**Kick-off memo: 20 L/s sputter ion pump**

Laboratories and instrument builders need a small pump that holds a baked chamber at ultra-high vacuum without oil, exhaust or vibration. We will make a sputter ion pump for them, 1,500 a year.

**Performance**
- Nitrogen speed of 20 L/s at the inlet, at 1e-6 mbar.
- Base pressure of 1e-11 mbar after a bake at 350 °C.
- Small air leaks are common, so argon must be pumped steadily, without bursts of released gas.

**What it must fit**
- Chamber: CF40 knife-edge flange, 70 mm across, six clearance holes for M6 bolts on 58.7 mm. The chamber's bolt holes may stand at any angle.
- Our existing magnet yoke: flat poles 60 mm apart, 0.13 T over an area of 100 x 110 mm, mass 5 kg. It slides on after mounting and comes off for the bake.
- Our controller: -7 kV, +-10 %.
- Our coaxial push-pull cable plug: shell for a 16 mm bore, claws for a 17 mm groove, socket for a 2 mm pin. Its interlock contact must touch an earthed tube, 12 mm outside and 10.4 mm inside, only while the plug is in.

**Limits**
- In use, at most 255 mm from inlet face to cable socket, and 160 mm wide.
- At most 3 kg without the yoke.
- Pump and yoke hang from the inlet in any position. Somebody will also pull the cable sideways with 50 N.

**Delivery and service**
- The pump arrives baked, evacuated and sealed, and stays so until the user opens it.
- The high-voltage connection must be replaceable from outside, without cutting the pump open.

**Our shop**
We are a vacuum workshop for sheet metal, turning and furnace brazing. Our lathes have no face-grooving tool, and vacuum welders are few, so keep the seams short and easy to reach.

# The design

**1. What the brief turns into**

The insulation must bear 7.7 kV. I allow at least 3.5 mm of vacuum between live and earthed metal, or 2.2 kV/mm. The walls carry 1 bar, also during the bake. Pump and yoke together may weigh 8 kg, so 78 N hangs from the inlet. At 350 °C and 1e-11 mbar, only metal and ceramic may stay on the pump.

**2. Argon decides the cathodes**

A diode pump with flat titanium plates is simpler. It buries argon in the plates, where later ions dig it out again, and that gives the bursts the brief forbids. I choose a triode: earthed anode and walls, with open cathodes at -7 kV. Ions graze upright blades, and argon leaves them as neutral atoms that are buried in the walls, out of the ions' reach.

Each cathode is a 0.5 mm sheet of titanium grade 2 with six blades round every star-shaped opening. Two like sheets face each other, so twelve blades alternate at each cell end.

**3. Twenty-seven cells in the yoke's field**

Cells of 25 mm would fit only about 16 times into 100 x 110 mm. Each would have to pump 2.7 L/s to give 43 L/s in all, more than I dare to count on. Cells of 19 mm stand in columns of 5, 6, 5, 6 and 5, over 85 x 114 mm. The four cells at the ends of the long columns reach 2 mm past the field, but their axes stand 7.5 mm inside it. The short middle column leaves 4.3 mm between its last cell and the tip of the live rod.

At an estimated 1.6 L/s each, 27 cells give 43 L/s. The inlet's 39 mm bore passes about 82 L/s (12 cm² x 11.8 x 0.58), which leaves 43 x 82 / (43 + 82) = 28 L/s. I take off a quarter for the losses round the element, and 21 L/s remain. Columns of 4 and 5 would hold only 22 cells, and with a neck 6 mm longer they would give 17 to 19 L/s.

**4. The stack between the poles**

| Layer | mm |
|---|---|
| Cells | 24 |
| Two gaps, cell to cathode | 8.6 |
| Two cathode pairs | 12 |
| Two gaps, cathode to wall | 8.4 |
| Floor and lid | 5 |
| Total | 58 |

This leaves 1 mm of play at each pole. Insulators under the cathodes would need 11.4 mm where there are 4.2 mm, and one such layer makes the stack 65 mm. So the live frame hangs on four alumina stand-offs beside the cells. Each has 2.2 mm of solid alumina between its brazed bushes.

Sputtered titanium would soon bridge bare ceramic. A live cup 15 mm across therefore reaches 3.6 mm into an earthed cup of 23 mm round each stand-off, with 3.5 mm between them.

**5. A drawn cup and one lid**

A box folded from sheet needs four corner seams besides the lid's. A cup drawn from 2.5 mm 304 needs one, about 0.54 m long, on an open lip. It is 131 x 136 mm outside, and the lid is 145 x 150 mm.

Taken as simply supported at the lip, the lid sags 0.047 x 0.1 x 138⁴ / (200,000 x 2.5³) = 0.55 mm. The 4.2 mm gap above the cathodes stays at 3.65 mm. A gap of 4 mm would shrink to 3.45 mm, less than the 3.5 mm I allow. A 2 mm lid would sag 1.1 mm and leave 3.1 mm. Walls of 4 mm would add about 0.75 kg and break the mass limit.

The 3.65 mm leaves only 0.15 mm for tolerances and lasting sag. In the bake the lid bears about 0.3 x 0.1 x 138² / 2.5² = 91 MPa, close to the roughly 100 MPa at which 304 yields at 350 °C. Tolerances and hot sag must be worked out before release, and the lid stiffened if they take more.

**6. Knife edges without a face-grooving tool**

In a solid flange the knife lies at the bottom of a recess. I split every flange into a turned insert, whose knife is open to the tool from outside, and a bolt ring behind it. The ring also turns to meet any bolt angle. With the faces 0.3 mm apart, each knife bites 0.2 mm into its copper gasket.

**7. A high-voltage port that comes off**

A feedthrough welded into the wall is shorter but can't be replaced. Mine sits on a CF16 flange with six M4 screws. Its Kovar rod slides into a spring clip of alloy 625, so nothing inside has to be undone. The clip also lets the rod move in the bake.

The alumina tube is brazed into thin Kovar cups that yield as it expands. Its rod bore is metallised, so there is no field in the air round the rod. Under the earthed band the alumina sees 7.7 / (1.6 x ln(5/1.6)) = 4.2 kV/mm.

The neck is 19 x 1.5 mm. A pull of 50 N at the socket's mouth, 79 mm from the wall, bends it with 3.9 N·m, or 12 MPa; the plug's own length adds to this. A turned collar, 35 mm across, spreads this load over the wall. A collar pulled from the wall would need its own press tool.

**8. Sealed for the journey**

A valve with rubber seals can't take the bake, and an all-metal valve would be used once. A copper tube, 16 x 1.5 mm, in the blank flange is squeezed shut while still on the pumping station. A soft slip-on cap covers its sharp edge.

**9. Making 1,500 a year**

- **Body:** drawn, lip restruck, trimmed, ports pierced last. With a lip radius of 3.5 mm, the lip lifts the inlet's shoulder off the wall by only 0.04 mm.
- **Cathodes:** 6,000 sheets with 162 blades each justify a progressive die. Bend radius 1 mm, twice the thickness.
- **Cells:** sawn from one thin tube and spot welded where they touch.
- **Screens, brackets, terminal:** laser cut and bent, inside radius equal to thickness.
- **Shield cups:** drawn from discs.
- **Flanges, inserts, necks, rod:** turned, with shoulders and spigots that locate them for welding or brazing.
- **Ceramics:** pressed, fired, ground only at the braze seats, then metallised. No threads.
- **Bought:** copper gaskets, silver-plated flange bolts, M4 screws and nuts, vented M3 screws, serrated washers, clinch nuts, cap.

**10. Order of assembly**

1. Clean the pieces. Braze the feedthrough seal, the stand-off bushes and the copper tube.
2. Press the interlock ring into the feedthrough housing, then weld in the seal.
3. Slip the bolt rings over the necks. Weld inserts, necks and collar, then weld both ports to the open body from inside.
4. Screw stand-offs and earthed cups to the screens, because the cells will cover these screws. Weld cells and screens together.
5. Clinch the nuts into brackets and terminal, and tack the clip to the terminal. Add live cups, brackets, lower cathodes, terminal and upper cathodes.
6. Stand the element on its stilts in the body and tack its wings into the corners.
7. Weld the lid, then bolt on feedthrough and blank with new gaskets.
8. Evacuate, bake, measure leakage current, pinch off and fit the cap.

**11. Check against the brief**

| Target | Verdict |
|---|---|
| 20 L/s nitrogen | Not shown: 1.5 to 1.7 L/s from each cell give 20 to 22, but that rate and the quarter lost round the element are guesses. The loss must be worked out and the speed measured before release; if it falls short, cells or neck must change |
| 1e-11 mbar | To be tested |
| Steady on argon | To be tested |
| CF40 at any bolt angle | Met: 70 mm, six M6 on 58.7, loose ring |
| Yoke | Size met: 58 mm in 60. Field to be tested: the cells cover 85 x 114 mm, and four of them reach 2 mm past its 110 mm. Hold not met: nothing keeps its 5 kg from sliding off and falling on someone. Before release, it needs a clamp to the body that comes off for the bake, load tested in every position. The memo gives only the yoke's poles, so its outside must be measured and the clamp's grip on it worked out |
| -7 kV +-10 % | Open: the gaps at lid and terminal must be settled before release. Every brazed ceramic to be tested at 7.7 kV |
| Plug and interlock | Sizes met; switching to be tested |
| Length 255, width 160 | Met: 242 and 145 mm |
| 3 kg | Met: 2.60 kg as shipped |
| 8 kg hung from the inlet | Inlet neck's 0.9 mm spigot about 5 MPa, or (78 x 68 + 50 x 215) / 1,100 = 15 MPa with the cable pulled too; wall and welds to be load tested |
| 50 N on the cable | Port neck 12 MPa, pulled at the socket's mouth; wall and welds to be load tested |
| 350 °C bake | Materials suit it, cap removed; lid's hot sag to be worked out, joints to be tested |
| Arrives sealed | Pinch to be leak tested on each pump |
| Connection replaceable | Met: six screws and a new gasket |

The model doesn't have the yoke's clamp yet.

Weak spots, of which I accept all but the first:
- The terminal stands 3.5 mm from the wall, with nothing to spare, so any bead on the port's inner weld makes the gap too small. This stays open: the terminal must be moved inward, because even a weld dressed flush leaves nothing for tolerances and the wall's sag.
- The short inlet neck leaves 3 mm between the ends of the M6 x 30 bolts and the cup's lip. The user must mount the pump with the blank's own bolts, because 35 mm ones would run into the lip.
- The inlet's shoulder runs over the start of the floor radius and stands up to 0.2 mm off the wall there.
- The cathodes wear and can't be changed. A worn pump is exchanged whole and the yoke kept.

design.py (build123d, millimetres) builds the pieces and their assembly, and ends with product, the parts list, where each made piece names the folder of its shop programs. Its other words: bodies: what moves as one, the first standing still; joins: how the copies of a body hold; order: each copy with the way it comes from, and how far; stands: false if it is held, hung or bolted down; mounted: what a wall, door or bench holds; yearly: how many are made in a year; spec: the ratings, loads, sizes and flows of such a product; fills: oil, gas, sand, potting or vacuum in a vessel, not drawn.

FILE: design.py
"""Sputter ion pump, 20 L/s triode with star cathodes, as shipped: sealed under vacuum, without magnets."""
from collections import namedtuple
from itertools import combinations
from math import cos, dist, pi, radians, sin, tan

from build123d import *


# Knife-edge flanges and copper gaskets to ISO 3669, in the rotatable form: a bolt ring behind a turned insert
Flange = namedtuple("Flange", "d thick circle hole recess knife gasket_bore tube ring_bore seat lead")
CF40 = Flange(70, 12.7, 58.7, 6.7, 48.3, 41.9, 37, 42, 43, 7.5, 0.6)
CF16 = Flange(34, 7.5, 27, 4.4, 21.4, 18.3, 16, 19, 19.1, 4.5, 0.1)
KNIFE_TIP, KNIFE_FLOOR, KNIFE_BACK, KNIFE_ANGLE = 0.65, 1.2, 0.2, 20
LEAD_L = 2  # the taper that leads a bolt ring onto its insert
GASKET_T, FLANGE_GAP = 2, 0.3
BOLTS, EDGE = 6, 0.3
RIM_GROOVE_W, RIM_GROOVE_DEEP = 0.6, 0.3
AXIS_Z = CF40.d / 2

# Envelope
BODY_W, BODY_L, BODY_H, BODY_R = 131, 136, 58, 21
WALL, LID_T = 2.5, 2.5
WELD_PLAY, HOLE_PLAY, SEAT_PLAY = 0.3, 0.2, 0.1  # on the diameter: round raw tube, in pierced holes, between turned faces
INLET_HOLE, PORT_HOLE = 41, 22  # each takes a spigot, whose shoulder stands on the wall
FLOOR_R, LIP, LIP_R = 10, 7, 3.5
RIM_Z = BODY_H / 2 - LID_T

# Inlet: a rotatable tapped flange, shut by a blank
INLET_Y, INLET_TURN = 95, -13  # the bolts' ends stop 3 mm from the cup's lip
NECK_WALL, NECK_STOP = 1.5, 4.5
NECK_BORE = CF40.tube - 2 * NECK_WALL
NECK_Y = BODY_L / 2 - WALL
NECK_L = INLET_Y - NECK_STOP - NECK_Y
BOLT_D, BOLT_L = 6, 30
PINCH_D, PINCH_WALL, PINCH_L, PINCH_TAPER, PINCH_SEAT = 16, 1.5, 57, 22, 6
PINCH_EDGE, JAW_R, PINCH_TAIL = 0.2, 6, 50  # round jaws squeeze both walls down to a feather edge, where the tail parts
PINCH_W = pi * (PINCH_D - PINCH_WALL) / 2 + PINCH_WALL
PINCH_TURN, CAP_BORE, CAP_WALL, CAP_L, CAP_GAP = 25, 15.8, 1.3, 50, 3
CAP_R = CAP_BORE / 2 + CAP_WALL
CAP_SECTIONS = [(10, CAP_R, CAP_R), (25, 9.7, 9.3), (39, 12.8, 7.4), (CAP_L, 14.2, 8.8)]  # z, half axes
BRAZE_GAP = 0.1  # on the diameter

# High-voltage port and feedthrough; depths count from the feedthrough's sealing face
PORT_Y, PORT_TURN = -106, 30
FLARE_D, FLARE_R, FLARE_ANGLE = 35, 8, 68
STEM_BORE, STEM_L = CF16.tube - 2 * NECK_WALL, -PORT_Y - BODY_L / 2
FLARE_END = FLARE_D - 2 * FLARE_R * sin(radians(FLARE_ANGLE))
FLARE_RIM = WALL + EDGE
FLARE_TOP = FLARE_RIM + FLARE_R * (1 - cos(radians(FLARE_ANGLE)))
PORT_SCREW_D, PORT_SCREW_L, NUT_H = 4, 22, 4
SLEEVE_END, SOCKET_D, SOCKET_SUNK = 40.5, 16, 1
SOCKET_FLOOR, THROAT_D = 22, 12
LATCH_D, LATCH_W, LATCH_AT = 17, 2, 35  # groove for the plug's claws
CONTACT_D, CONTACT_BORE = 12, 10.4
CONTACT_SEAT, CONTACT_FOOT, CONTACT_TIGHT = 14, 4, 0.04  # a press seat below the plug's bore
CONTACT_L = SLEEVE_END - SOCKET_SUNK - SOCKET_FLOOR
CERAMIC_D, CERAMIC_BORE = 7, 4
CERAMIC_L, BAND_D, BAND_AT, BAND_L = 48, 10, 27, 5
SHOULDER_D, SHOULDER_L = 11.5, 1.5  # rests on the outer cup in the furnace
WEB_AT, WEB_T, ROD_PLAY = 19, 2, 0.2  # the rod's shoulder rests on the web, and the bore guides it
CERAMIC_Z = SOCKET_SUNK - SLEEVE_END
SEAL_D, SEAL_SEAT, SEAL_WALL, SEAL_LAP = 14, 8, 0.5, 3
ROD_D, ROD_L, ROD_NOSE, ROD_POINT, PIN_D, PIN_L = 3, 80, 3, 1, 2, 7

# Anode: 27 close-packed Penning cells, earthed through the screens. At 7 kV, 0.13 T and 1e-6 mbar each pumps
# an estimated 1.5 to 1.7 L/s of nitrogen, of which neck and gaps leave 20 to 22 L/s in all at the flange
CELL_D, CELL_WALL, CELL_L, CELL_COLUMNS = 19, 0.5, 24, (5, 6, 5, 6, 5)
COLUMN = CELL_D * sin(radians(60))
CELLS = [((i - 2) * COLUMN, (k - (n - 1) / 2) * CELL_D) for i, n in enumerate(CELL_COLUMNS) for k in range(n)]
SCREEN_X = 2 * COLUMN + CELL_D / 2
SCREEN_T, SCREEN_PLAY, STILT_Y, STILT_W = 1, 0.1, 55, 5
STILT_L = BODY_H / 2 - WALL
CORNER_IN = BODY_R - (BODY_R - WALL - SCREEN_PLAY) * cos(radians(45))
WING_X, WING_Y = BODY_W / 2 - CORNER_IN, BODY_L / 2 - CORNER_IN  # the screens' wings end in the middle of the cup's corners

# Stand-offs and the live frame, at -7 kV: 3.5 mm of vacuum or 2.2 mm of solid alumina from earthed metal
POST_D, POST_L, POST_Y = 10, 11, 1.5 * CELL_D  # the screws' heads lie where two cells touch
POST_GROOVE_D, POST_GROOVE_W, POST_GROOVE_AT = 8, 1.5, 1.5
BUSH_D, BUSH_L, BUSH_SEAT = 5, 4.6, 4.4  # proud of the ceramic, so that the screws clamp metal only
POST_END = POST_L / 2 - BUSH_SEAT + BUSH_L
SHIELD_D, OUTER_SHIELD_D, SHIELD_H, SHIELD_T, SHIELD_R = 15, 23, 8, 0.5, 1.5  # nested cups
SCREW_D, SCREW_L, SCREW_HOLE, FOOT_HOLE = 3, 6, 3.4, 3.8
WASHER_D, WASHER_BORE, WASHER_T = 5.5, 3.2, 0.45
BOSS_D, BOSS_H, SPIGOT_HOLE, SPIGOT_H = 6.3, 1.5, 4.2, 0.9  # M3 self-clinching nut
BRACKET_T, BRACKET_L, BRACKET_LEG, BRACKET_HOLE, BRACKET_PITCH = 1.5, 95, 11, 6.5, 81
POST_X = SCREEN_X + SCREEN_T + SHIELD_T + POST_END
BRACKET_X = POST_X + POST_END + SHIELD_T + BRACKET_T
TERMINAL_Y, TERMINAL_W, TERMINAL_HOLE, TERMINAL_CONE = -62, 10, 4, 6
CLIP_T, CLIP_R, CLIP_W, CLIP_SPAN, CLIP_JAW, CLIP_GAP = 0.5, 0.75, 6, 12.8, 5, 2.2
EAR_AT, EAR_L, EAR_W, EAR_ANGLE = 3.5, 1.5, 5, 45  # the jaws' ears open wider than the terminal's hole

# Cathodes: two like sheets face to face, their blades alternating
CATHODE_Z, CATHODE_H, SHEET_T, SHEET_R, BEND_K = 19.3, 6, 0.5, 1, 0.4
SHEET_L, SHEET_SHOULDER, FOOT_STEP, FOOT_END, STEP_ANGLE, STEP_LEAD = 119, 27, 44.5, 55, 60, 2
TONGUE_STEP, TONGUE_GAP, PILOT_D, PILOT_Y = 49.5, 12.5, 4, 53.5
BLADES, BLADE_TURN, BLADE_IN, BLADE_OUT, BLADE_H, RELIEF_W = 6, 15, 3.3, 7.9, 5, 0.8
RAY = SHEET_T / 2 + SHEET_R  # half width of a star's ray
BLADE_BEND = pi / 2 * (SHEET_R + BEND_K * SHEET_T)
BLADE_RISE = BLADE_H - SHEET_R - SHEET_T + BLADE_BEND - 2 * RAY
BLADE_KNEE = BLADE_IN + BLADE_RISE * tan(radians(30))
BLADE_RELIEF = [(BLADE_OUT, -RAY - SHEET_T / 2), (BLADE_OUT + RELIEF_W, -RAY - SHEET_T / 2), (BLADE_OUT + RELIEF_W, RAY), (BLADE_OUT, RAY)]
BLADE_SLIT = [(BLADE_OUT, RAY), (BLADE_OUT, RAY + BLADE_RISE), (BLADE_KNEE, RAY + BLADE_RISE), (BLADE_IN, RAY)]
FRAME_Z = CATHODE_Z - SHEET_T
CATHODE_HOLES = [(x * (BRACKET_X - BRACKET_HOLE), y * BRACKET_PITCH / 2) for x in (1, -1) for y in (1, -1)] + [(0, TERMINAL_Y + BRACKET_HOLE)]


def channel_line(low, high, leg, t):
    """Middle line of a channel with its back on x = 0 and its legs toward -x, from outside sizes."""
    return [(-leg, low + t / 2), (-t / 2, low + t / 2), (-t / 2, high - t / 2), (-leg, high - t / 2)]


def step_line(at, end):
    """Middle line of a cathode foot, which steps up to meet the foot of the facing sheet."""
    low, high = SHEET_T / 2, (CATHODE_H - SHEET_T) / 2
    run = (high - low) / tan(radians(STEP_ANGLE))
    return [(at - STEP_LEAD, low), (at - run / 2, low), (at + run / 2, high), (end, high)]


SCREEN_LINE = channel_line(-WING_Y, WING_Y, WING_X - SCREEN_X, SCREEN_T)
BRACKET_LINE = channel_line(-FRAME_Z, FRAME_Z, BRACKET_LEG, BRACKET_T)
TERMINAL_LINE = channel_line(-FRAME_Z, FRAME_Z - CLIP_T, BRACKET_LEG, BRACKET_T)
JAW_X = (CLIP_GAP + CLIP_T) / 2
EAR_LINE = [(JAW_X, 0), (JAW_X, EAR_AT), (JAW_X + EAR_L * sin(radians(EAR_ANGLE)), EAR_AT + EAR_L * cos(radians(EAR_ANGLE)))]
CLIP_LEG = [(JAW_X, -CLIP_JAW), (JAW_X, CLIP_JAW), (CLIP_SPAN / 2, FRAME_Z - CLIP_T / 2)]
CLIP_LINE = CLIP_LEG + [(-x, z) for x, z in reversed(CLIP_LEG)]


def knife_line(cf):
    """The sealing face as (r, z), from the recess wall over the knife edge to the floor."""
    root = KNIFE_TIP + (cf.recess - cf.knife) / 2 * tan(radians(KNIFE_ANGLE))
    return [(cf.recess / 2, -root), (cf.knife / 2, -KNIFE_TIP), (cf.knife / 2 - KNIFE_BACK, -KNIFE_FLOOR)]


def barrel(d, z0, z1, mode=Mode.ADD):
    with Locations((0, 0, (z0 + z1) / 2)):
        Cylinder(d / 2, abs(z1 - z0), mode=mode)


def bore(d, z0, z1):
    barrel(d, z0, z1, Mode.SUBTRACT)


def tube(d, wall, length):
    with BuildPart() as p:
        barrel(d, 0, length)
        bore(d - 2 * wall, 0, length)
    return p.part


def strip(line, t, radius, width):
    """Sheet bent along a middle line in x and z, its width along y."""
    with BuildPart() as p:
        with BuildSketch(Plane.XZ):
            with BuildLine():
                FilletPolyline(line, radius=radius + t / 2)
            trace(line_width=t)
        extrude(amount=width / 2, both=True)
    return p.part


def knife_recess(cf):
    with BuildPart() as p:
        with BuildSketch(Plane.XZ):
            Polygon((0, 0), (0, -KNIFE_FLOOR), *reversed(knife_line(cf)), (cf.recess / 2, 0), align=None)
        revolve()
    return p.part


def knife_insert(cf, length):
    """A head with the knife edge, and a stem of the tube's size behind it; the flange's face is z = 0."""
    with BuildPart() as p:
        barrel(cf.recess - SEAT_PLAY, -cf.seat, 0)
        chamfer(p.edges().sort_by(Axis.Z)[0], cf.lead, LEAD_L, reference=p.faces().sort_by(Axis.Z)[0])
        barrel(cf.tube, -length, 0)
        add(knife_recess(cf), mode=Mode.SUBTRACT)
    return p.part


def bolt_ring(cf, hole):
    """Its face lies on z = 0, and its seat centres insert and gasket; the large one has a groove round its rim."""
    with BuildPart() as p:
        barrel(cf.d, -cf.thick, 0)
        chamfer(p.edges().filter_by(GeomType.CIRCLE), EDGE)
        bore(cf.recess, -cf.seat, 0)
        Hole(cf.ring_bore / 2)
        with PolarLocations(cf.circle / 2, BOLTS):
            Hole(hole / 2)
        if cf is CF40:
            with BuildSketch(Plane.XZ), Locations((cf.d / 2, -cf.thick / 2)):
                Rectangle(2 * RIM_GROOVE_DEEP, RIM_GROOVE_W)
            revolve(mode=Mode.SUBTRACT)
    return p.part


def cup_form(inset, over, top):
    """All that lies within and above the cup's outer skin (inset 0) or inner skin (inset WALL)."""
    with BuildPart() as p:
        with BuildSketch(Plane.XY.offset(inset - BODY_H / 2)):
            RectangleRounded(BODY_W - 2 * inset, BODY_L - 2 * inset, BODY_R - inset)
        extrude(amount=RIM_Z - WALL + BODY_H / 2)
        fillet(p.edges().group_by(Axis.Z)[0], FLOOR_R - inset)
        with BuildSketch(Plane.XY.offset(top)):
            RectangleRounded(BODY_W + 2 * over, BODY_L + 2 * over, BODY_R + over)
        extrude(amount=RIM_Z - WALL + inset - top)
        fillet(p.faces().filter_by(Plane.XY).sort_by(Axis.Z)[1].inner_wires()[0].edges(), LIP_R + inset)
    return p.part


def make_body():
    with BuildPart() as p:
        add(cup_form(0, LIP, RIM_Z))
        add(cup_form(WALL, 2 * LIP, BODY_H), mode=Mode.SUBTRACT)
        with Locations(Plane.XZ):
            bore(INLET_HOLE, -BODY_L, 0)
            bore(PORT_HOLE, 0, BODY_L)
    return p.part


def make_lid():
    with BuildPart() as p:
        with BuildSketch():
            RectangleRounded(BODY_W + 2 * LIP, BODY_L + 2 * LIP, BODY_R + LIP)
        extrude(amount=LID_T)
    return p.part


def make_inlet_neck():
    with BuildPart() as p:
        barrel(INLET_HOLE - HOLE_PLAY, 0, WALL)
        barrel(CF40.tube, WALL, NECK_L)
        Hole(NECK_BORE / 2)
    return p.part


def make_inlet_flange():
    return bolt_ring(CF40, BOLT_D)  # CF40, tapped M6


def make_knife_ring():
    with BuildPart() as p:  # CF40 rotatable insert
        add(knife_insert(CF40, CF40.seat))
        Hole(NECK_BORE / 2)
        bore(CF40.tube + WELD_PLAY, -CF40.seat, -NECK_STOP)
    return p.part


def make_blank_flange():
    return bolt_ring(CF40, CF40.hole)  # CF40


def make_blank_insert():
    with BuildPart() as p:  # CF40; apart from its bolt ring, so that the turning tool reaches the knife
        add(knife_insert(CF40, CF40.thick))
        Hole(PINCH_D / 2 - PINCH_WALL)
        bore(PINCH_D + BRAZE_GAP, -CF40.thick, PINCH_SEAT - CF40.thick)
    return p.part


def gasket(cf):
    """As clamped: bitten by both knife edges and spread to the recess wall."""
    with BuildPart() as p:
        Cylinder(cf.recess / 2, GASKET_T)
        Hole(cf.gasket_bore / 2)
        with Locations(Rot(), Rot(X=180)), Locations((0, 0, -FLANGE_GAP / 2)):
            add(knife_insert(cf, cf.seat), mode=Mode.SUBTRACT)
    return p.part


def make_inlet_gasket():
    return gasket(CF40)


def make_port_gasket():
    return gasket(CF16)


def pinch_form(inset):
    """All within the pinched tube's outer skin (inset 0) or inner skin (inset PINCH_WALL), which closes between the jaws."""
    with BuildPart() as p:
        barrel(PINCH_D - 2 * inset, 0, PINCH_L - PINCH_TAPER)
        with BuildSketch(Plane.XY.offset(PINCH_L - PINCH_TAPER)):
            Circle(PINCH_D / 2 - inset)
        with BuildSketch(Plane.XY.offset(PINCH_L)):
            Ellipse(PINCH_W / 2 - inset, PINCH_D / 4 - inset)
        loft()
        with BuildSketch(Plane.YZ), Locations((0, PINCH_L)), GridLocations(2 * JAW_R + PINCH_EDGE, 0, 2, 1):
            Circle(JAW_R + inset)
        extrude(amount=PINCH_W, both=True, mode=Mode.SUBTRACT)
    return p.part


def make_pinch_tube():
    with BuildPart() as p:  # cold welded shut and parted after the bake
        add(pinch_form(0))
        add(pinch_form(PINCH_WALL), mode=Mode.SUBTRACT)
    return p.part


def make_red_cap():
    with BuildPart() as p:  # a round cap, drawn stretched over the pinch and slightly into the tube
        for inset, mode in ((0, Mode.ADD), (CAP_WALL, Mode.SUBTRACT)):
            for z, wide, thick in CAP_SECTIONS:
                with BuildSketch(Plane.XY.offset(min(z, CAP_L - inset))):
                    Ellipse(wide - inset, thick - inset)
            loft(mode=mode)
            barrel(2 * (CAP_R - inset), 0, CAP_SECTIONS[0][0], mode)
        fillet(p.edges().sort_by(Axis.Z)[-1], CAP_WALL)
    return p.part


def make_port_collar():
    with BuildPart() as p:  # turned instead of pulled from the wall
        with BuildSketch(Plane.XZ):
            with BuildLine():
                RadiusArc((FLARE_D / 2, FLARE_RIM), (FLARE_END / 2, FLARE_TOP), FLARE_R)
                Polyline((FLARE_END / 2, FLARE_TOP), (0, FLARE_TOP), (0, WALL), (FLARE_D / 2, WALL), (FLARE_D / 2, FLARE_RIM))
            make_face()
        revolve()
        barrel(PORT_HOLE - HOLE_PLAY, 0, WALL)
        Hole(STEM_BORE / 2)
        bore(CF16.tube + SEAT_PLAY, WALL, FLARE_TOP)
    return p.part


def make_port_neck():
    with BuildPart() as p:  # CF16
        add(knife_insert(CF16, STEM_L))
        Hole(STEM_BORE / 2)
    return p.part


def make_port_flange():
    return bolt_ring(CF16, CF16.hole)  # CF16; apart from neck and housing, so that the turning tool reaches their knives


def make_feedthrough_housing():
    with BuildPart() as p:  # CF16
        add(knife_insert(CF16, SLEEVE_END))
        Hole(THROAT_D / 2)
        bore(SEAL_D, -SEAL_SEAT, 0)
        bore(CONTACT_SEAT, -SLEEVE_END, -SOCKET_FLOOR)
        bore(SOCKET_D, -SLEEVE_END, -SOCKET_FLOOR - CONTACT_FOOT)
        bore(LATCH_D, -LATCH_AT - LATCH_W, -LATCH_AT)
        chamfer(p.edges().group_by(Axis.Z)[0], EDGE)
    return p.part


def make_interlock_ring():
    with BuildPart() as p:  # earths the plug's interlock contact once the plug is in
        barrel(CONTACT_SEAT + CONTACT_TIGHT, -CONTACT_FOOT, 0)
        chamfer(p.edges().sort_by(Axis.Z)[-1], EDGE)
        barrel(CONTACT_D, -CONTACT_L, 0)
        Hole(CONTACT_BORE / 2)
    return p.part


def make_feedthrough_insulator():
    with BuildPart() as p:
        barrel(CERAMIC_D, 0, CERAMIC_L)
        chamfer(p.edges().filter_by(GeomType.CIRCLE), EDGE)
        barrel(BAND_D, BAND_AT, BAND_AT + BAND_L)
        barrel(SHOULDER_D, BAND_AT + BAND_L, BAND_AT + BAND_L + SHOULDER_L)
        bore(CERAMIC_BORE, 0, WEB_AT)
        # web and rod bore are metallised up to the inner cup: at the rod's potential, they leave no field in the air round it
        Hole((PIN_D + ROD_PLAY) / 2)
        bore(ROD_D + ROD_PLAY, WEB_AT + WEB_T, CERAMIC_L)
    return p.part


def sealing_cup(outside, height, inside):
    """A thin cup on z = 0 with a neck under its floor."""
    with BuildPart() as p:
        barrel(outside, 0, height)
        barrel(inside + 2 * SEAL_WALL, SEAL_WALL - SEAL_LAP, 0)
        bore(outside - 2 * SEAL_WALL, SEAL_WALL, height)
        Hole(inside / 2)
    return p.part


OUTER_CUP = (SEAL_D - SEAT_PLAY, SEAL_SEAT - KNIFE_FLOOR, BAND_D + BRAZE_GAP)
INNER_CUP = (CERAMIC_D + BRAZE_GAP + 2 * SEAL_WALL, SEAL_LAP + SEAL_WALL, ROD_D + BRAZE_GAP)


def make_outer_cup():
    return sealing_cup(*OUTER_CUP)


def make_inner_cup():
    return sealing_cup(*INNER_CUP)


def make_centre_rod():
    with BuildPart() as p:  # the plug's socket takes the pin; the nose spreads the clip
        barrel(PIN_D, 0, PIN_L)
        chamfer(p.edges().sort_by(Axis.Z)[0], EDGE)
        barrel(ROD_D, PIN_L, ROD_L - ROD_NOSE)
        with Locations((0, 0, ROD_L - ROD_NOSE / 2)):
            Cone(ROD_D / 2, ROD_POINT / 2, ROD_NOSE)
    return p.part


def make_anode_cell():
    return tube(CELL_D, CELL_WALL, CELL_L)


def channel(line, t, width, back_holes, back_d, leg_holes=()):
    """A bent channel with holes through its back at (y, z), and holes for the nuts through both legs at y."""
    with BuildPart() as p:
        add(strip(line, t, t, width))
        with Locations(Plane.YZ), Locations(back_holes):
            Hole(back_d / 2)
        for y in leg_holes:
            with Locations((-BRACKET_HOLE, y)):
                Hole(SPIGOT_HOLE / 2)
    return p.part


SCREEN = (SCREEN_LINE, SCREEN_T, CELL_L, [(0, POST_Y), (0, -POST_Y)], SCREW_HOLE)
BRACKET = (BRACKET_LINE, BRACKET_T, BRACKET_L, [(POST_Y, 0), (-POST_Y, 0)], SCREW_HOLE, [BRACKET_PITCH / 2, -BRACKET_PITCH / 2])
TERMINAL = (TERMINAL_LINE, BRACKET_T, TERMINAL_W, [(0, 0)], TERMINAL_HOLE, [0])


def make_screen():
    with BuildPart() as p:  # two stilts stand on the cup's floor, and two wings centre it between the corners, and give if the cup is tight
        add(channel(*SCREEN))
        with Locations((0, 0, STILT_Y), (0, 0, -STILT_Y)):
            Box(SCREEN_T, STILT_L, STILT_W, align=(Align.MAX, Align.MAX, Align.CENTER))
    return p.part


def make_cathode_bracket():
    return channel(*BRACKET)


def make_terminal():
    with BuildPart() as p:  # the coned hole pilots the rod into the clip
        add(channel(*TERMINAL))
        with Locations(Plane.YZ):
            CounterSinkHole(TERMINAL_HOLE / 2, TERMINAL_CONE / 2, counter_sink_angle=90)
    return p.part


def make_bracket_nut():
    with BuildPart() as p:  # clinched into a leg from inside; the screw pulls it onto its shoulder
        barrel(BOSS_D, 0, BOSS_H)
        barrel(SPIGOT_HOLE, -SPIGOT_H, 0)
        Hole(SCREW_D / 2)
    return p.part


def make_contact_clip():
    ear = Rot(X=90) * strip(EAR_LINE, CLIP_T, CLIP_R, EAR_W)
    with BuildPart() as p:  # straddles the terminal; its free jaws stand closer than the rod is thick
        add(strip(CLIP_LINE, CLIP_T, CLIP_R, CLIP_W))
        with Locations(Rot(), Rot(Y=180)):
            add(ear)
        bore(SCREW_HOLE, FRAME_Z - CLIP_T, FRAME_Z)
    return p.part


def make_standoff_insulator():
    with BuildPart() as p:  # the grooves lengthen the creepage path
        Cylinder(POST_D / 2, POST_L)
        chamfer(p.edges().filter_by(GeomType.CIRCLE), EDGE)
        with Locations(Rot(), Rot(X=180)):
            bore(BUSH_D + BRAZE_GAP, POST_L / 2 - BUSH_SEAT, POST_L / 2)
        with BuildSketch(Plane.XZ), Locations((POST_D / 2, 0)), GridLocations(0, POST_L - 2 * POST_GROOVE_AT - POST_GROOVE_W, 1, 2):
            Rectangle(POST_D - POST_GROOVE_D, POST_GROOVE_W)
        revolve(mode=Mode.SUBTRACT)
    return p.part


def make_threaded_bush():
    return tube(BUSH_D, (BUSH_D - SCREW_D) / 2, BUSH_L)


def shield_form(d, inset, top):
    with BuildPart() as p:
        barrel(d - 2 * inset, inset, top)
        fillet(p.edges().sort_by(Axis.Z)[0], SHIELD_R + SHIELD_T - inset)
    return p.part


def shield_cup(d):
    with BuildPart() as p:
        add(shield_form(d, 0, SHIELD_H))
        add(shield_form(d, SHIELD_T, SHIELD_H), mode=Mode.SUBTRACT)
        Hole(SCREW_HOLE / 2)
    return p.part


def make_shield_cap():
    return shield_cup(SHIELD_D)  # live; its rim lies inside the outer shield


def make_outer_shield():
    return shield_cup(OUTER_SHIELD_D)  # earthed; it opens away from the stars, so that none of them sees the stand-off


def blade():
    """One upright radial blade with its bend, sloping down toward the cell's axis."""
    with BuildPart() as p:
        with BuildSketch(Plane.XZ.offset(RAY)), Locations((BLADE_IN, 0)):
            Rectangle(BLADE_OUT - BLADE_IN, SHEET_T, align=Align.MIN)
        revolve(axis=Axis((0, -RAY, SHEET_T + SHEET_R), (1, 0, 0)), revolution_arc=90)
        with BuildSketch(Plane.XZ):
            Polygon((BLADE_IN, SHEET_T + SHEET_R), (BLADE_OUT, SHEET_T + SHEET_R), (BLADE_OUT, BLADE_H),
                    (BLADE_KNEE, BLADE_H), (BLADE_IN, BLADE_H - BLADE_RISE), align=None)
        extrude(amount=SHEET_T / 2, both=True)
    return p.part


SHEET_HALF = [(TONGUE_GAP / 2, STEP_LEAD - TONGUE_STEP), (TONGUE_GAP / 2, -SHEET_L / 2), (SHEET_SHOULDER, -SHEET_L / 2),
              (FOOT_STEP - STEP_LEAD, -BRACKET_L / 2), (FOOT_STEP - STEP_LEAD, BRACKET_L / 2), (SHEET_SHOULDER, SHEET_L / 2)]


def make_cathode_sheet():
    with BuildSketch() as star, PolarLocations(0, BLADES, BLADE_TURN):
        Polygon((0, -RAY), (BLADE_OUT, -RAY), *BLADE_RELIEF, *BLADE_SLIT[1:], (0, RAY), align=None)
    with BuildPart() as p:
        with BuildSketch():
            Polygon(*SHEET_HALF, *[(-x, y) for x, y in reversed(SHEET_HALF)], align=None)
            with Locations(CELLS):
                add(star.sketch, mode=Mode.SUBTRACT)
        extrude(amount=SHEET_T)
        with PolarLocations(0, 2):
            add(strip(step_line(FOOT_STEP, FOOT_END), SHEET_T, SHEET_R, BRACKET_L))
        add(strip(step_line(TONGUE_STEP, SHEET_L / 2), SHEET_T, SHEET_R, TERMINAL_W), rotation=(0, 0, -90))
        with Locations(CATHODE_HOLES):
            Hole(FOOT_HOLE / 2)
        with Locations((0, PILOT_Y)):
            Hole(PILOT_D / 2)
        with Locations(CELLS), PolarLocations(0, BLADES, BLADE_TURN):
            add(blade())
    return p.part


def make_flange_bolt():
    with BuildPart() as p:  # twelve-point head
        barrel(BOLT_D, -BOLT_L, 0)
        chamfer(p.edges().sort_by(Axis.Z)[0], 0.6)
        barrel(9.5, 0, 2)
        with BuildSketch(), PolarLocations(0, 2, angular_range=60):
            RegularPolygon(3.6, 6)
        extrude(amount=6.5)
    return p.part


def make_port_screw():
    with BuildPart() as p:  # ISO 4762
        barrel(PORT_SCREW_D, -PORT_SCREW_L, 0)
        barrel(7, 0, 4)
        chamfer([p.edges().sort_by(Axis.Z)[k] for k in (0, -1)], 0.4)
        with BuildSketch(Plane.XY.offset(4)):
            RegularPolygon(1.5, 6, major_radius=False)
        extrude(amount=-2.2, mode=Mode.SUBTRACT)
    return p.part


def make_port_nut():
    with BuildPart() as p:  # UNI 5587, 7 across flats
        barrel(8.1, 0, NUT_H)
        chamfer(p.edges().filter_by(GeomType.CIRCLE), 0.45)
        with BuildSketch():
            RegularPolygon(3.5, 6, major_radius=False, rotation=30)
        extrude(amount=NUT_H, mode=Mode.INTERSECT)
        Hole(PORT_SCREW_D / 2)
    return p.part


def make_vented_screw():
    with BuildPart() as p:  # ISO 7380 M3, drilled through so that it traps no gas
        barrel(5.7, 0, 1.65)
        fillet(p.edges().sort_by(Axis.Z)[-1], 1.4)
        barrel(SCREW_D, -SCREW_L, 0)
        with BuildSketch(Plane.XY.offset(1.65)):
            RegularPolygon(1, 6, major_radius=False)
        extrude(amount=-1, mode=Mode.SUBTRACT)
        Hole(0.4)
    return p.part


def make_lock_washer():
    return tube(WASHER_D, (WASHER_D - WASHER_BORE) / 2, WASHER_T)  # conical and serrated, drawn pressed flat


def on_axis(y, way, turn=0):
    """A place on the port axis that looks along +y or -y, its x turned from the upright."""
    return Plane((0, y, AXIS_Z), (sin(radians(turn)), 0, cos(radians(turn))), (0, way, 0)).location


def behind(place, cf):
    """The bolt places on the back of a flange."""
    return [place * at * Pos(Z=-cf.thick) * Rot(X=180) for at in PolarLocations(cf.circle / 2, BOLTS)]


if __name__ == "__main__":
    middle = Pos(Z=AXIS_Z)
    inlet, blank = on_axis(INLET_Y, 1, INLET_TURN), on_axis(INLET_Y + FLANGE_GAP, -1, INLET_TURN)
    pinch = on_axis(INLET_Y + FLANGE_GAP + CF40.thick, 1, PINCH_TURN)
    port, feed = on_axis(PORT_Y, -1, PORT_TURN), on_axis(PORT_Y - FLANGE_GAP, 1, PORT_TURN)
    sides = [middle, middle * Rot(Z=180)]
    posts = [side * Pos(POST_X, y) for side in sides for y in (POST_Y, -POST_Y)]
    inward, outward = ([post * Rot(Y=turn) * Pos(Z=POST_END) for post in posts] for turn in (-90, 90))
    cathodes = [middle * Rot(Y=turn) * Pos(Z=CATHODE_Z) for turn in (180, 0)]
    feet = [at * Pos(x, y) for at in cathodes for x, y in CATHODE_HOLES]
    seats = [at * Pos(Z=grip) for places, grip in ((inward, SHIELD_T + SCREEN_T), (outward, SHIELD_T + BRACKET_T), (feet, SHEET_T)) for at in places]
    cell, screen, bracket, sheet = make_anode_cell(), make_screen(), make_cathode_bracket(), make_cathode_sheet()
    standoff, bush, shield, vented = make_standoff_insulator(), make_threaded_bush(), make_shield_cap(), make_vented_screw()
    bolt, screw, nut, boss, washer = make_flange_bolt(), make_port_screw(), make_port_nut(), make_bracket_nut(), make_lock_washer()
    ring, outer_shield = make_port_flange(), make_outer_shield()
    assembly = Compound(children=[
        middle * make_body(),  # Body-1
        middle * Pos(Z=RIM_Z) * make_lid(),  # Lid-1
        on_axis(NECK_Y, 1) * make_inlet_neck(),  # Inlet neck-1
        inlet * make_inlet_flange(),  # Inlet flange-1
        inlet * make_knife_ring(),  # Knife ring-1
        inlet * Pos(Z=FLANGE_GAP / 2) * make_inlet_gasket(),  # Inlet gasket-1
        blank * make_blank_flange(),  # Blank flange-1
        blank * make_blank_insert(),  # Blank insert-1
        *[at * bolt for at in behind(blank, CF40)],  # Flange bolt
        pinch * Pos(Z=-PINCH_SEAT) * make_pinch_tube(),  # Pinch tube-1
        pinch * Pos(Z=CAP_GAP) * make_red_cap(),  # Red cap-1
        on_axis(-NECK_Y, -1) * make_port_collar(),  # Port collar-1
        port * make_port_neck(),  # Port neck-1
        *[at * ring for at in (port, feed)],  # Port flange
        port * Pos(Z=FLANGE_GAP / 2) * make_port_gasket(),  # Port gasket-1
        feed * make_feedthrough_housing(),  # Feedthrough housing-1
        feed * Pos(Z=-SOCKET_FLOOR) * make_interlock_ring(),  # Interlock ring-1
        feed * Pos(Z=CERAMIC_Z) * make_feedthrough_insulator(),  # Feedthrough insulator-1
        feed * Pos(Z=-SEAL_SEAT) * make_outer_cup(),  # Outer cup-1
        feed * Pos(Z=CERAMIC_Z + CERAMIC_L + SEAL_WALL) * Rot(X=180) * make_inner_cup(),  # Inner cup-1
        feed * Pos(Z=CERAMIC_Z + WEB_AT + WEB_T - PIN_L) * make_centre_rod(),  # Centre rod-1
        *[at * screw for at in behind(feed, CF16)],  # Port screw
        *[at * nut for at in behind(port, CF16)],  # Port nut
        *[middle * Pos(x, y, -CELL_L / 2) * cell for x, y in CELLS],  # Anode cell
        *[side * Pos(X=SCREEN_X) * Rot(Z=180) * Rot(X=90) * screen for side in sides],  # Screen
        *[post * Rot(Y=90) * standoff for post in posts],  # Standoff insulator
        *[end * Pos(Z=-BUSH_L) * bush for end in inward + outward],  # Threaded bush
        *[end * Pos(Z=SHIELD_T) * Rot(X=180) * shield for end in outward],  # Shield cap
        *[end * Pos(Z=SHIELD_T) * Rot(X=180) * outer_shield for end in inward],  # Outer shield
        *[side * Pos(X=BRACKET_X) * bracket for side in sides],  # Cathode bracket
        middle * Pos(Y=TERMINAL_Y) * Rot(Z=-90) * make_terminal(),  # Terminal-1
        middle * Pos(Y=TERMINAL_Y + BRACKET_HOLE) * make_contact_clip(),  # Contact clip-1
        *[at * Rot(Y=turn) * Pos(Z=-CATHODE_H / 2) * sheet for at in cathodes for turn in (0, 180)],  # Cathode sheet
        *[at * Pos(Z=-SHEET_T - BRACKET_T) * Rot(X=180) * boss for at in feet[:-1]],  # Bracket nut
        feet[-1] * Pos(Z=-SHEET_T - CLIP_T - BRACKET_T) * Rot(X=180) * boss,  # Bracket nut-10
        *[at * washer for at in seats],  # Lock washer
        *[at * Pos(Z=WASHER_T) * vented for at in seats],  # Vented screw
    ])

STAINLESS, COPPER, KOVAR, ALUMINA = "stainless steel 304", "copper OFHC", "nickel alloy Kovar", "ceramic Al2O3"
UP, DOWN, RIGHT, LEFT, BACK, FRONT = [0, 0, 1], [0, 0, -1], [1, 0, 0], [-1, 0, 0], [0, 1, 0], [0, -1, 0]
MADE = [
    (STAINLESS, "stainless steel", ["Body", "Lid", "Inlet neck", "Inlet flange", "Knife ring", "Blank flange", "Blank insert", "Port collar", "Port neck", "Port flange",
                                    "Feedthrough housing", "Interlock ring", "Anode cell", "Screen", "Shield cap", "Outer shield", "Cathode bracket", "Terminal"]),
    (COPPER, "copper", ["Pinch tube"]),
    (KOVAR, "stainless steel", ["Outer cup", "Inner cup", "Centre rod", "Threaded bush"]),
    (ALUMINA, "white ceramic", ["Feedthrough insulator", "Standoff insulator"]),
    ("titanium grade 2", "titanium", ["Cathode sheet"]),
    ("nickel alloy 625", "stainless steel", ["Contact clip"]),
]


def thread(male, d, pitch, z0, z1, x=0, y=0):
    return {"male": male, "d": d, "pitch": pitch, "from": [x, y, z0], "to": [x, y, z1]}


def put(piece, way, travel, numbers=(1,)):
    return {"put": [piece] if piece[0] == "@" else [f"{piece}-{n}" for n in numbers], "from": way, "travel": travel}


def group(name, first, *steps):
    return {"group": name, "steps": [{"put": [first]}, *steps]}


def screwed(way, travel, numbers):
    return put("Lock washer", way, travel, numbers), put("Vented screw", way, travel, numbers)


NUTS = [("Cathode bracket-1", [3, 4], [6, 7]), ("Cathode bracket-2", [1, 2], [8, 9]), ("Terminal-1", [5], [10])]
EXTRA = {"Pinch tube": {"set": True}, "Contact clip": {"flexible": True}}

product = {
    "name": "Sputter ion pump, 20 L/s triode",
    "yearly": 1500,
    "pieces": {
        **{name: {"folder": name.lower().replace(" ", "_"), "material": material, "finish": finish, **EXTRA.get(name, {})}
           for material, finish, names in MADE for name in names},
        "Inlet gasket": {"bought": "CF40 copper gasket 48.15 x 37 x 2", "material": COPPER, "finish": "copper"},
        "Port gasket": {"bought": "CF16 copper gasket 21.25 x 16 x 2", "material": COPPER, "finish": "copper"},
        "Bracket nut": {"bought": "CLINCH M3", "material": STAINLESS, "finish": "stainless steel"},
        "Flange bolt": {"bought": "twelve-point CF flange bolt M6x30, silver-plated A4-80", "material": "stainless steel 316",
                        "finish": "bronze", "threads": [thread(True, BOLT_D, 1, 0, -BOLT_L)]},
        "Port screw": {"bought": "ISO4762 M4x22", "material": STAINLESS, "finish": "stainless steel"},
        "Port nut": {"bought": "high hexagon nut UNI 5587 M4, stainless", "material": STAINLESS, "finish": "stainless steel",
                     "threads": [thread(False, PORT_SCREW_D, 0.7, 0, NUT_H)]},
        "Vented screw": {"bought": "vented button head screw M3x6, silver-plated stainless", "material": STAINLESS, "finish": "stainless steel",
                         "threads": [thread(True, SCREW_D, 0.5, 0, -SCREW_L)]},
        "Lock washer": {"bought": "serrated safety washer 3.2 x 5.5 x 0.45, stainless", "material": STAINLESS, "finish": "stainless steel"},
        "Red cap": {"bought": "dip-moulded soft vinyl cap 15.5 x 50", "material": "TPE", "finish": "#b00c18 plastic", "grams": 5},
    },
    "bodies": {"pump": ["Body-1"]},
    "joins": [
        # TIG, the necks on the vacuum side; the screens' wings are tacked in the corners
        *[["Body-1", other, "weld"] for other in ("Lid-1", "Inlet neck-1", "Port collar-1", "Screen-1", "Screen-2")],
        ["Inlet neck-1", "Knife ring-1", "weld"], ["Port neck-1", "Port collar-1", "weld"],
        # laser; the clip is tacked while a pin through the terminal's hole centres its jaws
        ["Outer cup-1", "Feedthrough housing-1", "weld"], ["Contact clip-1", "Terminal-1", "weld"],
        # spot welds where the cells touch; the screens are tacked to the cells at both rims
        *[[f"Anode cell-{i}", f"Anode cell-{k}", "weld"] for (i, a), (k, b) in combinations(enumerate(CELLS, 1), 2) if dist(a, b) < CELL_D + 1],
        *[[f"Anode cell-{i}", f"Screen-{1 if x > 0 else 2}", "weld"] for i, (x, _) in enumerate(CELLS, 1) if abs(x) > CELL_D],
        # vacuum furnace; gold-copper filler on the sealing alloy, which a silver filler would crack
        ["Feedthrough insulator-1", "Outer cup-1", "braze"], ["Feedthrough insulator-1", "Inner cup-1", "braze"],
        ["Centre rod-1", "Inner cup-1", "braze"], ["Pinch tube-1", "Blank insert-1", "braze"],
        *[[f"Threaded bush-{n + end}", f"Standoff insulator-{n}", "braze"] for n in range(1, 5) for end in (0, 4)],
        *[[f"Bracket nut-{n}", holder, "press"] for holder, lower, upper in NUTS for n in lower + upper],
        ["Interlock ring-1", "Feedthrough housing-1", "press"],
        ["Red cap-1", "Pinch tube-1", "press"],  # held by its own stretch and pulled off by hand
        ["Contact clip-1", "Centre rod-1", "clamp"],  # a spring contact in which the rod can slide
    ],
    "order": [
        # the seal stands in the furnace on its outer cup, pin down, each piece on its shoulder
        group("seal", "Outer cup-1", put("Feedthrough insulator", BACK, 45), put("Inner cup", BACK, 10), put("Centre rod", BACK, 45)),
        group("feedthrough", "Feedthrough housing-1", put("Interlock ring", FRONT, 25), put("@seal", BACK, 45)),
        group("blank", "Blank insert-1", put("Pinch tube", BACK, 15)),
        *[group(f"post {n}", f"Standoff insulator-{n}", put("Threaded bush", inner, 10, [n]), put("Threaded bush", outer, 10, [n + 4]))
          for numbers, inner, outer in (((1, 2), LEFT, RIGHT), ((3, 4), RIGHT, LEFT)) for n in numbers],
        *[group(f"screen {k}", f"Screen-{k}", put("Outer shield", outer, 20, numbers), *[put(f"@post {n}", outer, 20) for n in numbers], *screwed(inner, 20, numbers))
          for k, numbers, inner, outer in ((1, (1, 2), LEFT, RIGHT), (2, (3, 4), RIGHT, LEFT))],
        *[group(f"channel {k}", holder, put("Bracket nut", UP, 8, lower), put("Bracket nut", DOWN, 8, upper)) for k, (holder, lower, upper) in enumerate(NUTS, 1)],
        group("terminal", "@channel 3", put("Contact clip", BACK, 12)),
        group("element", "Anode cell-1", *[put("Anode cell", UP, 30, [n + 1]) for n in range(1, len(CELLS))],
              put("@screen 1", RIGHT, 20), put("@screen 2", LEFT, 20),
              put("Shield cap", RIGHT, 15, (1, 2)), put("@channel 1", RIGHT, 15), *screwed(RIGHT, 10, (5, 6)),
              put("Shield cap", LEFT, 15, (3, 4)), put("@channel 2", LEFT, 15), *screwed(LEFT, 10, (7, 8)),
              put("Cathode sheet", DOWN, 15), put("Cathode sheet", DOWN, 15, [2]), put("@terminal", FRONT, 20), *screwed(DOWN, 15, range(9, 14)),
              put("Cathode sheet", UP, 20, [3]), put("Cathode sheet", UP, 20, [4]), *screwed(UP, 20, range(14, 19))),
        group("inlet", "Knife ring-1", put("Inlet neck", FRONT, 10), put("Inlet flange", FRONT, 40)),
        group("port", "Port neck-1", put("Port flange", BACK, 45), put("Port collar", BACK, 10)),
        {"put": ["Body-1"]}, put("@inlet", BACK, 15), put("@port", FRONT, 15), put("@element", UP, 60), put("Lid", UP, 20),
        put("Port gasket", FRONT, 10), put("@feedthrough", FRONT, 60), put("Port flange", FRONT, 45, [2]), put("Port screw", FRONT, 60, range(1, 7)),
        *[{"put": [f"Port nut-{n + 1}"], "path": [[0, 8, 0], Vector(0, 0, 40).rotate(Axis.Y, PORT_TURN - 360 / BOLTS * n)]} for n in range(BOLTS)],
        put("Inlet gasket", BACK, 10), put("@blank", BACK, 15), put("Blank flange", BACK, 70), put("Flange bolt", BACK, 40, range(1, 7)),
        put("Red cap", BACK, 60),  # after pumping down, baking and pinching off
    ],
    "fills": [{"in": "Body-1", "of": "vacuum", "litres": 0.84}],
    "stands": False,
    "mounted": ["Inlet flange-1"],
    "spec": {
        "mates": [["Inlet flange-1", "CF40 flange", [0, INLET_Y, AXIS_Z], BACK], ["Blank flange-1", "CF40 flange", [0, INLET_Y + FLANGE_GAP, AXIS_Z], FRONT],
                  ["Port flange-1", "CF16 flange", [0, PORT_Y, AXIS_Z], FRONT], ["Port flange-2", "CF16 flange", [0, PORT_Y - FLANGE_GAP, AXIS_Z], BACK]],
        "vacuum": ["Body-1", "Lid-1"],  # with the necks, flanges and feedthrough, and all within them
        "mbar": 1e-11, "bake_c": 350, "volts": 7000, "grams": 2600,  # baked without the red cap; negative DC, limited by the controller
        # a sputter pump has no outlet: the gas ends in the cells, and is bound there
        "flows": [{"of": "nitrogen", "bar": 0, "in": [0, INLET_Y - CF40.thick, AXIS_Z], "out": [0, 0, AXIS_Z]}],
        "loads": [{"in": "Body-1", "bar": -1}],
    },
}
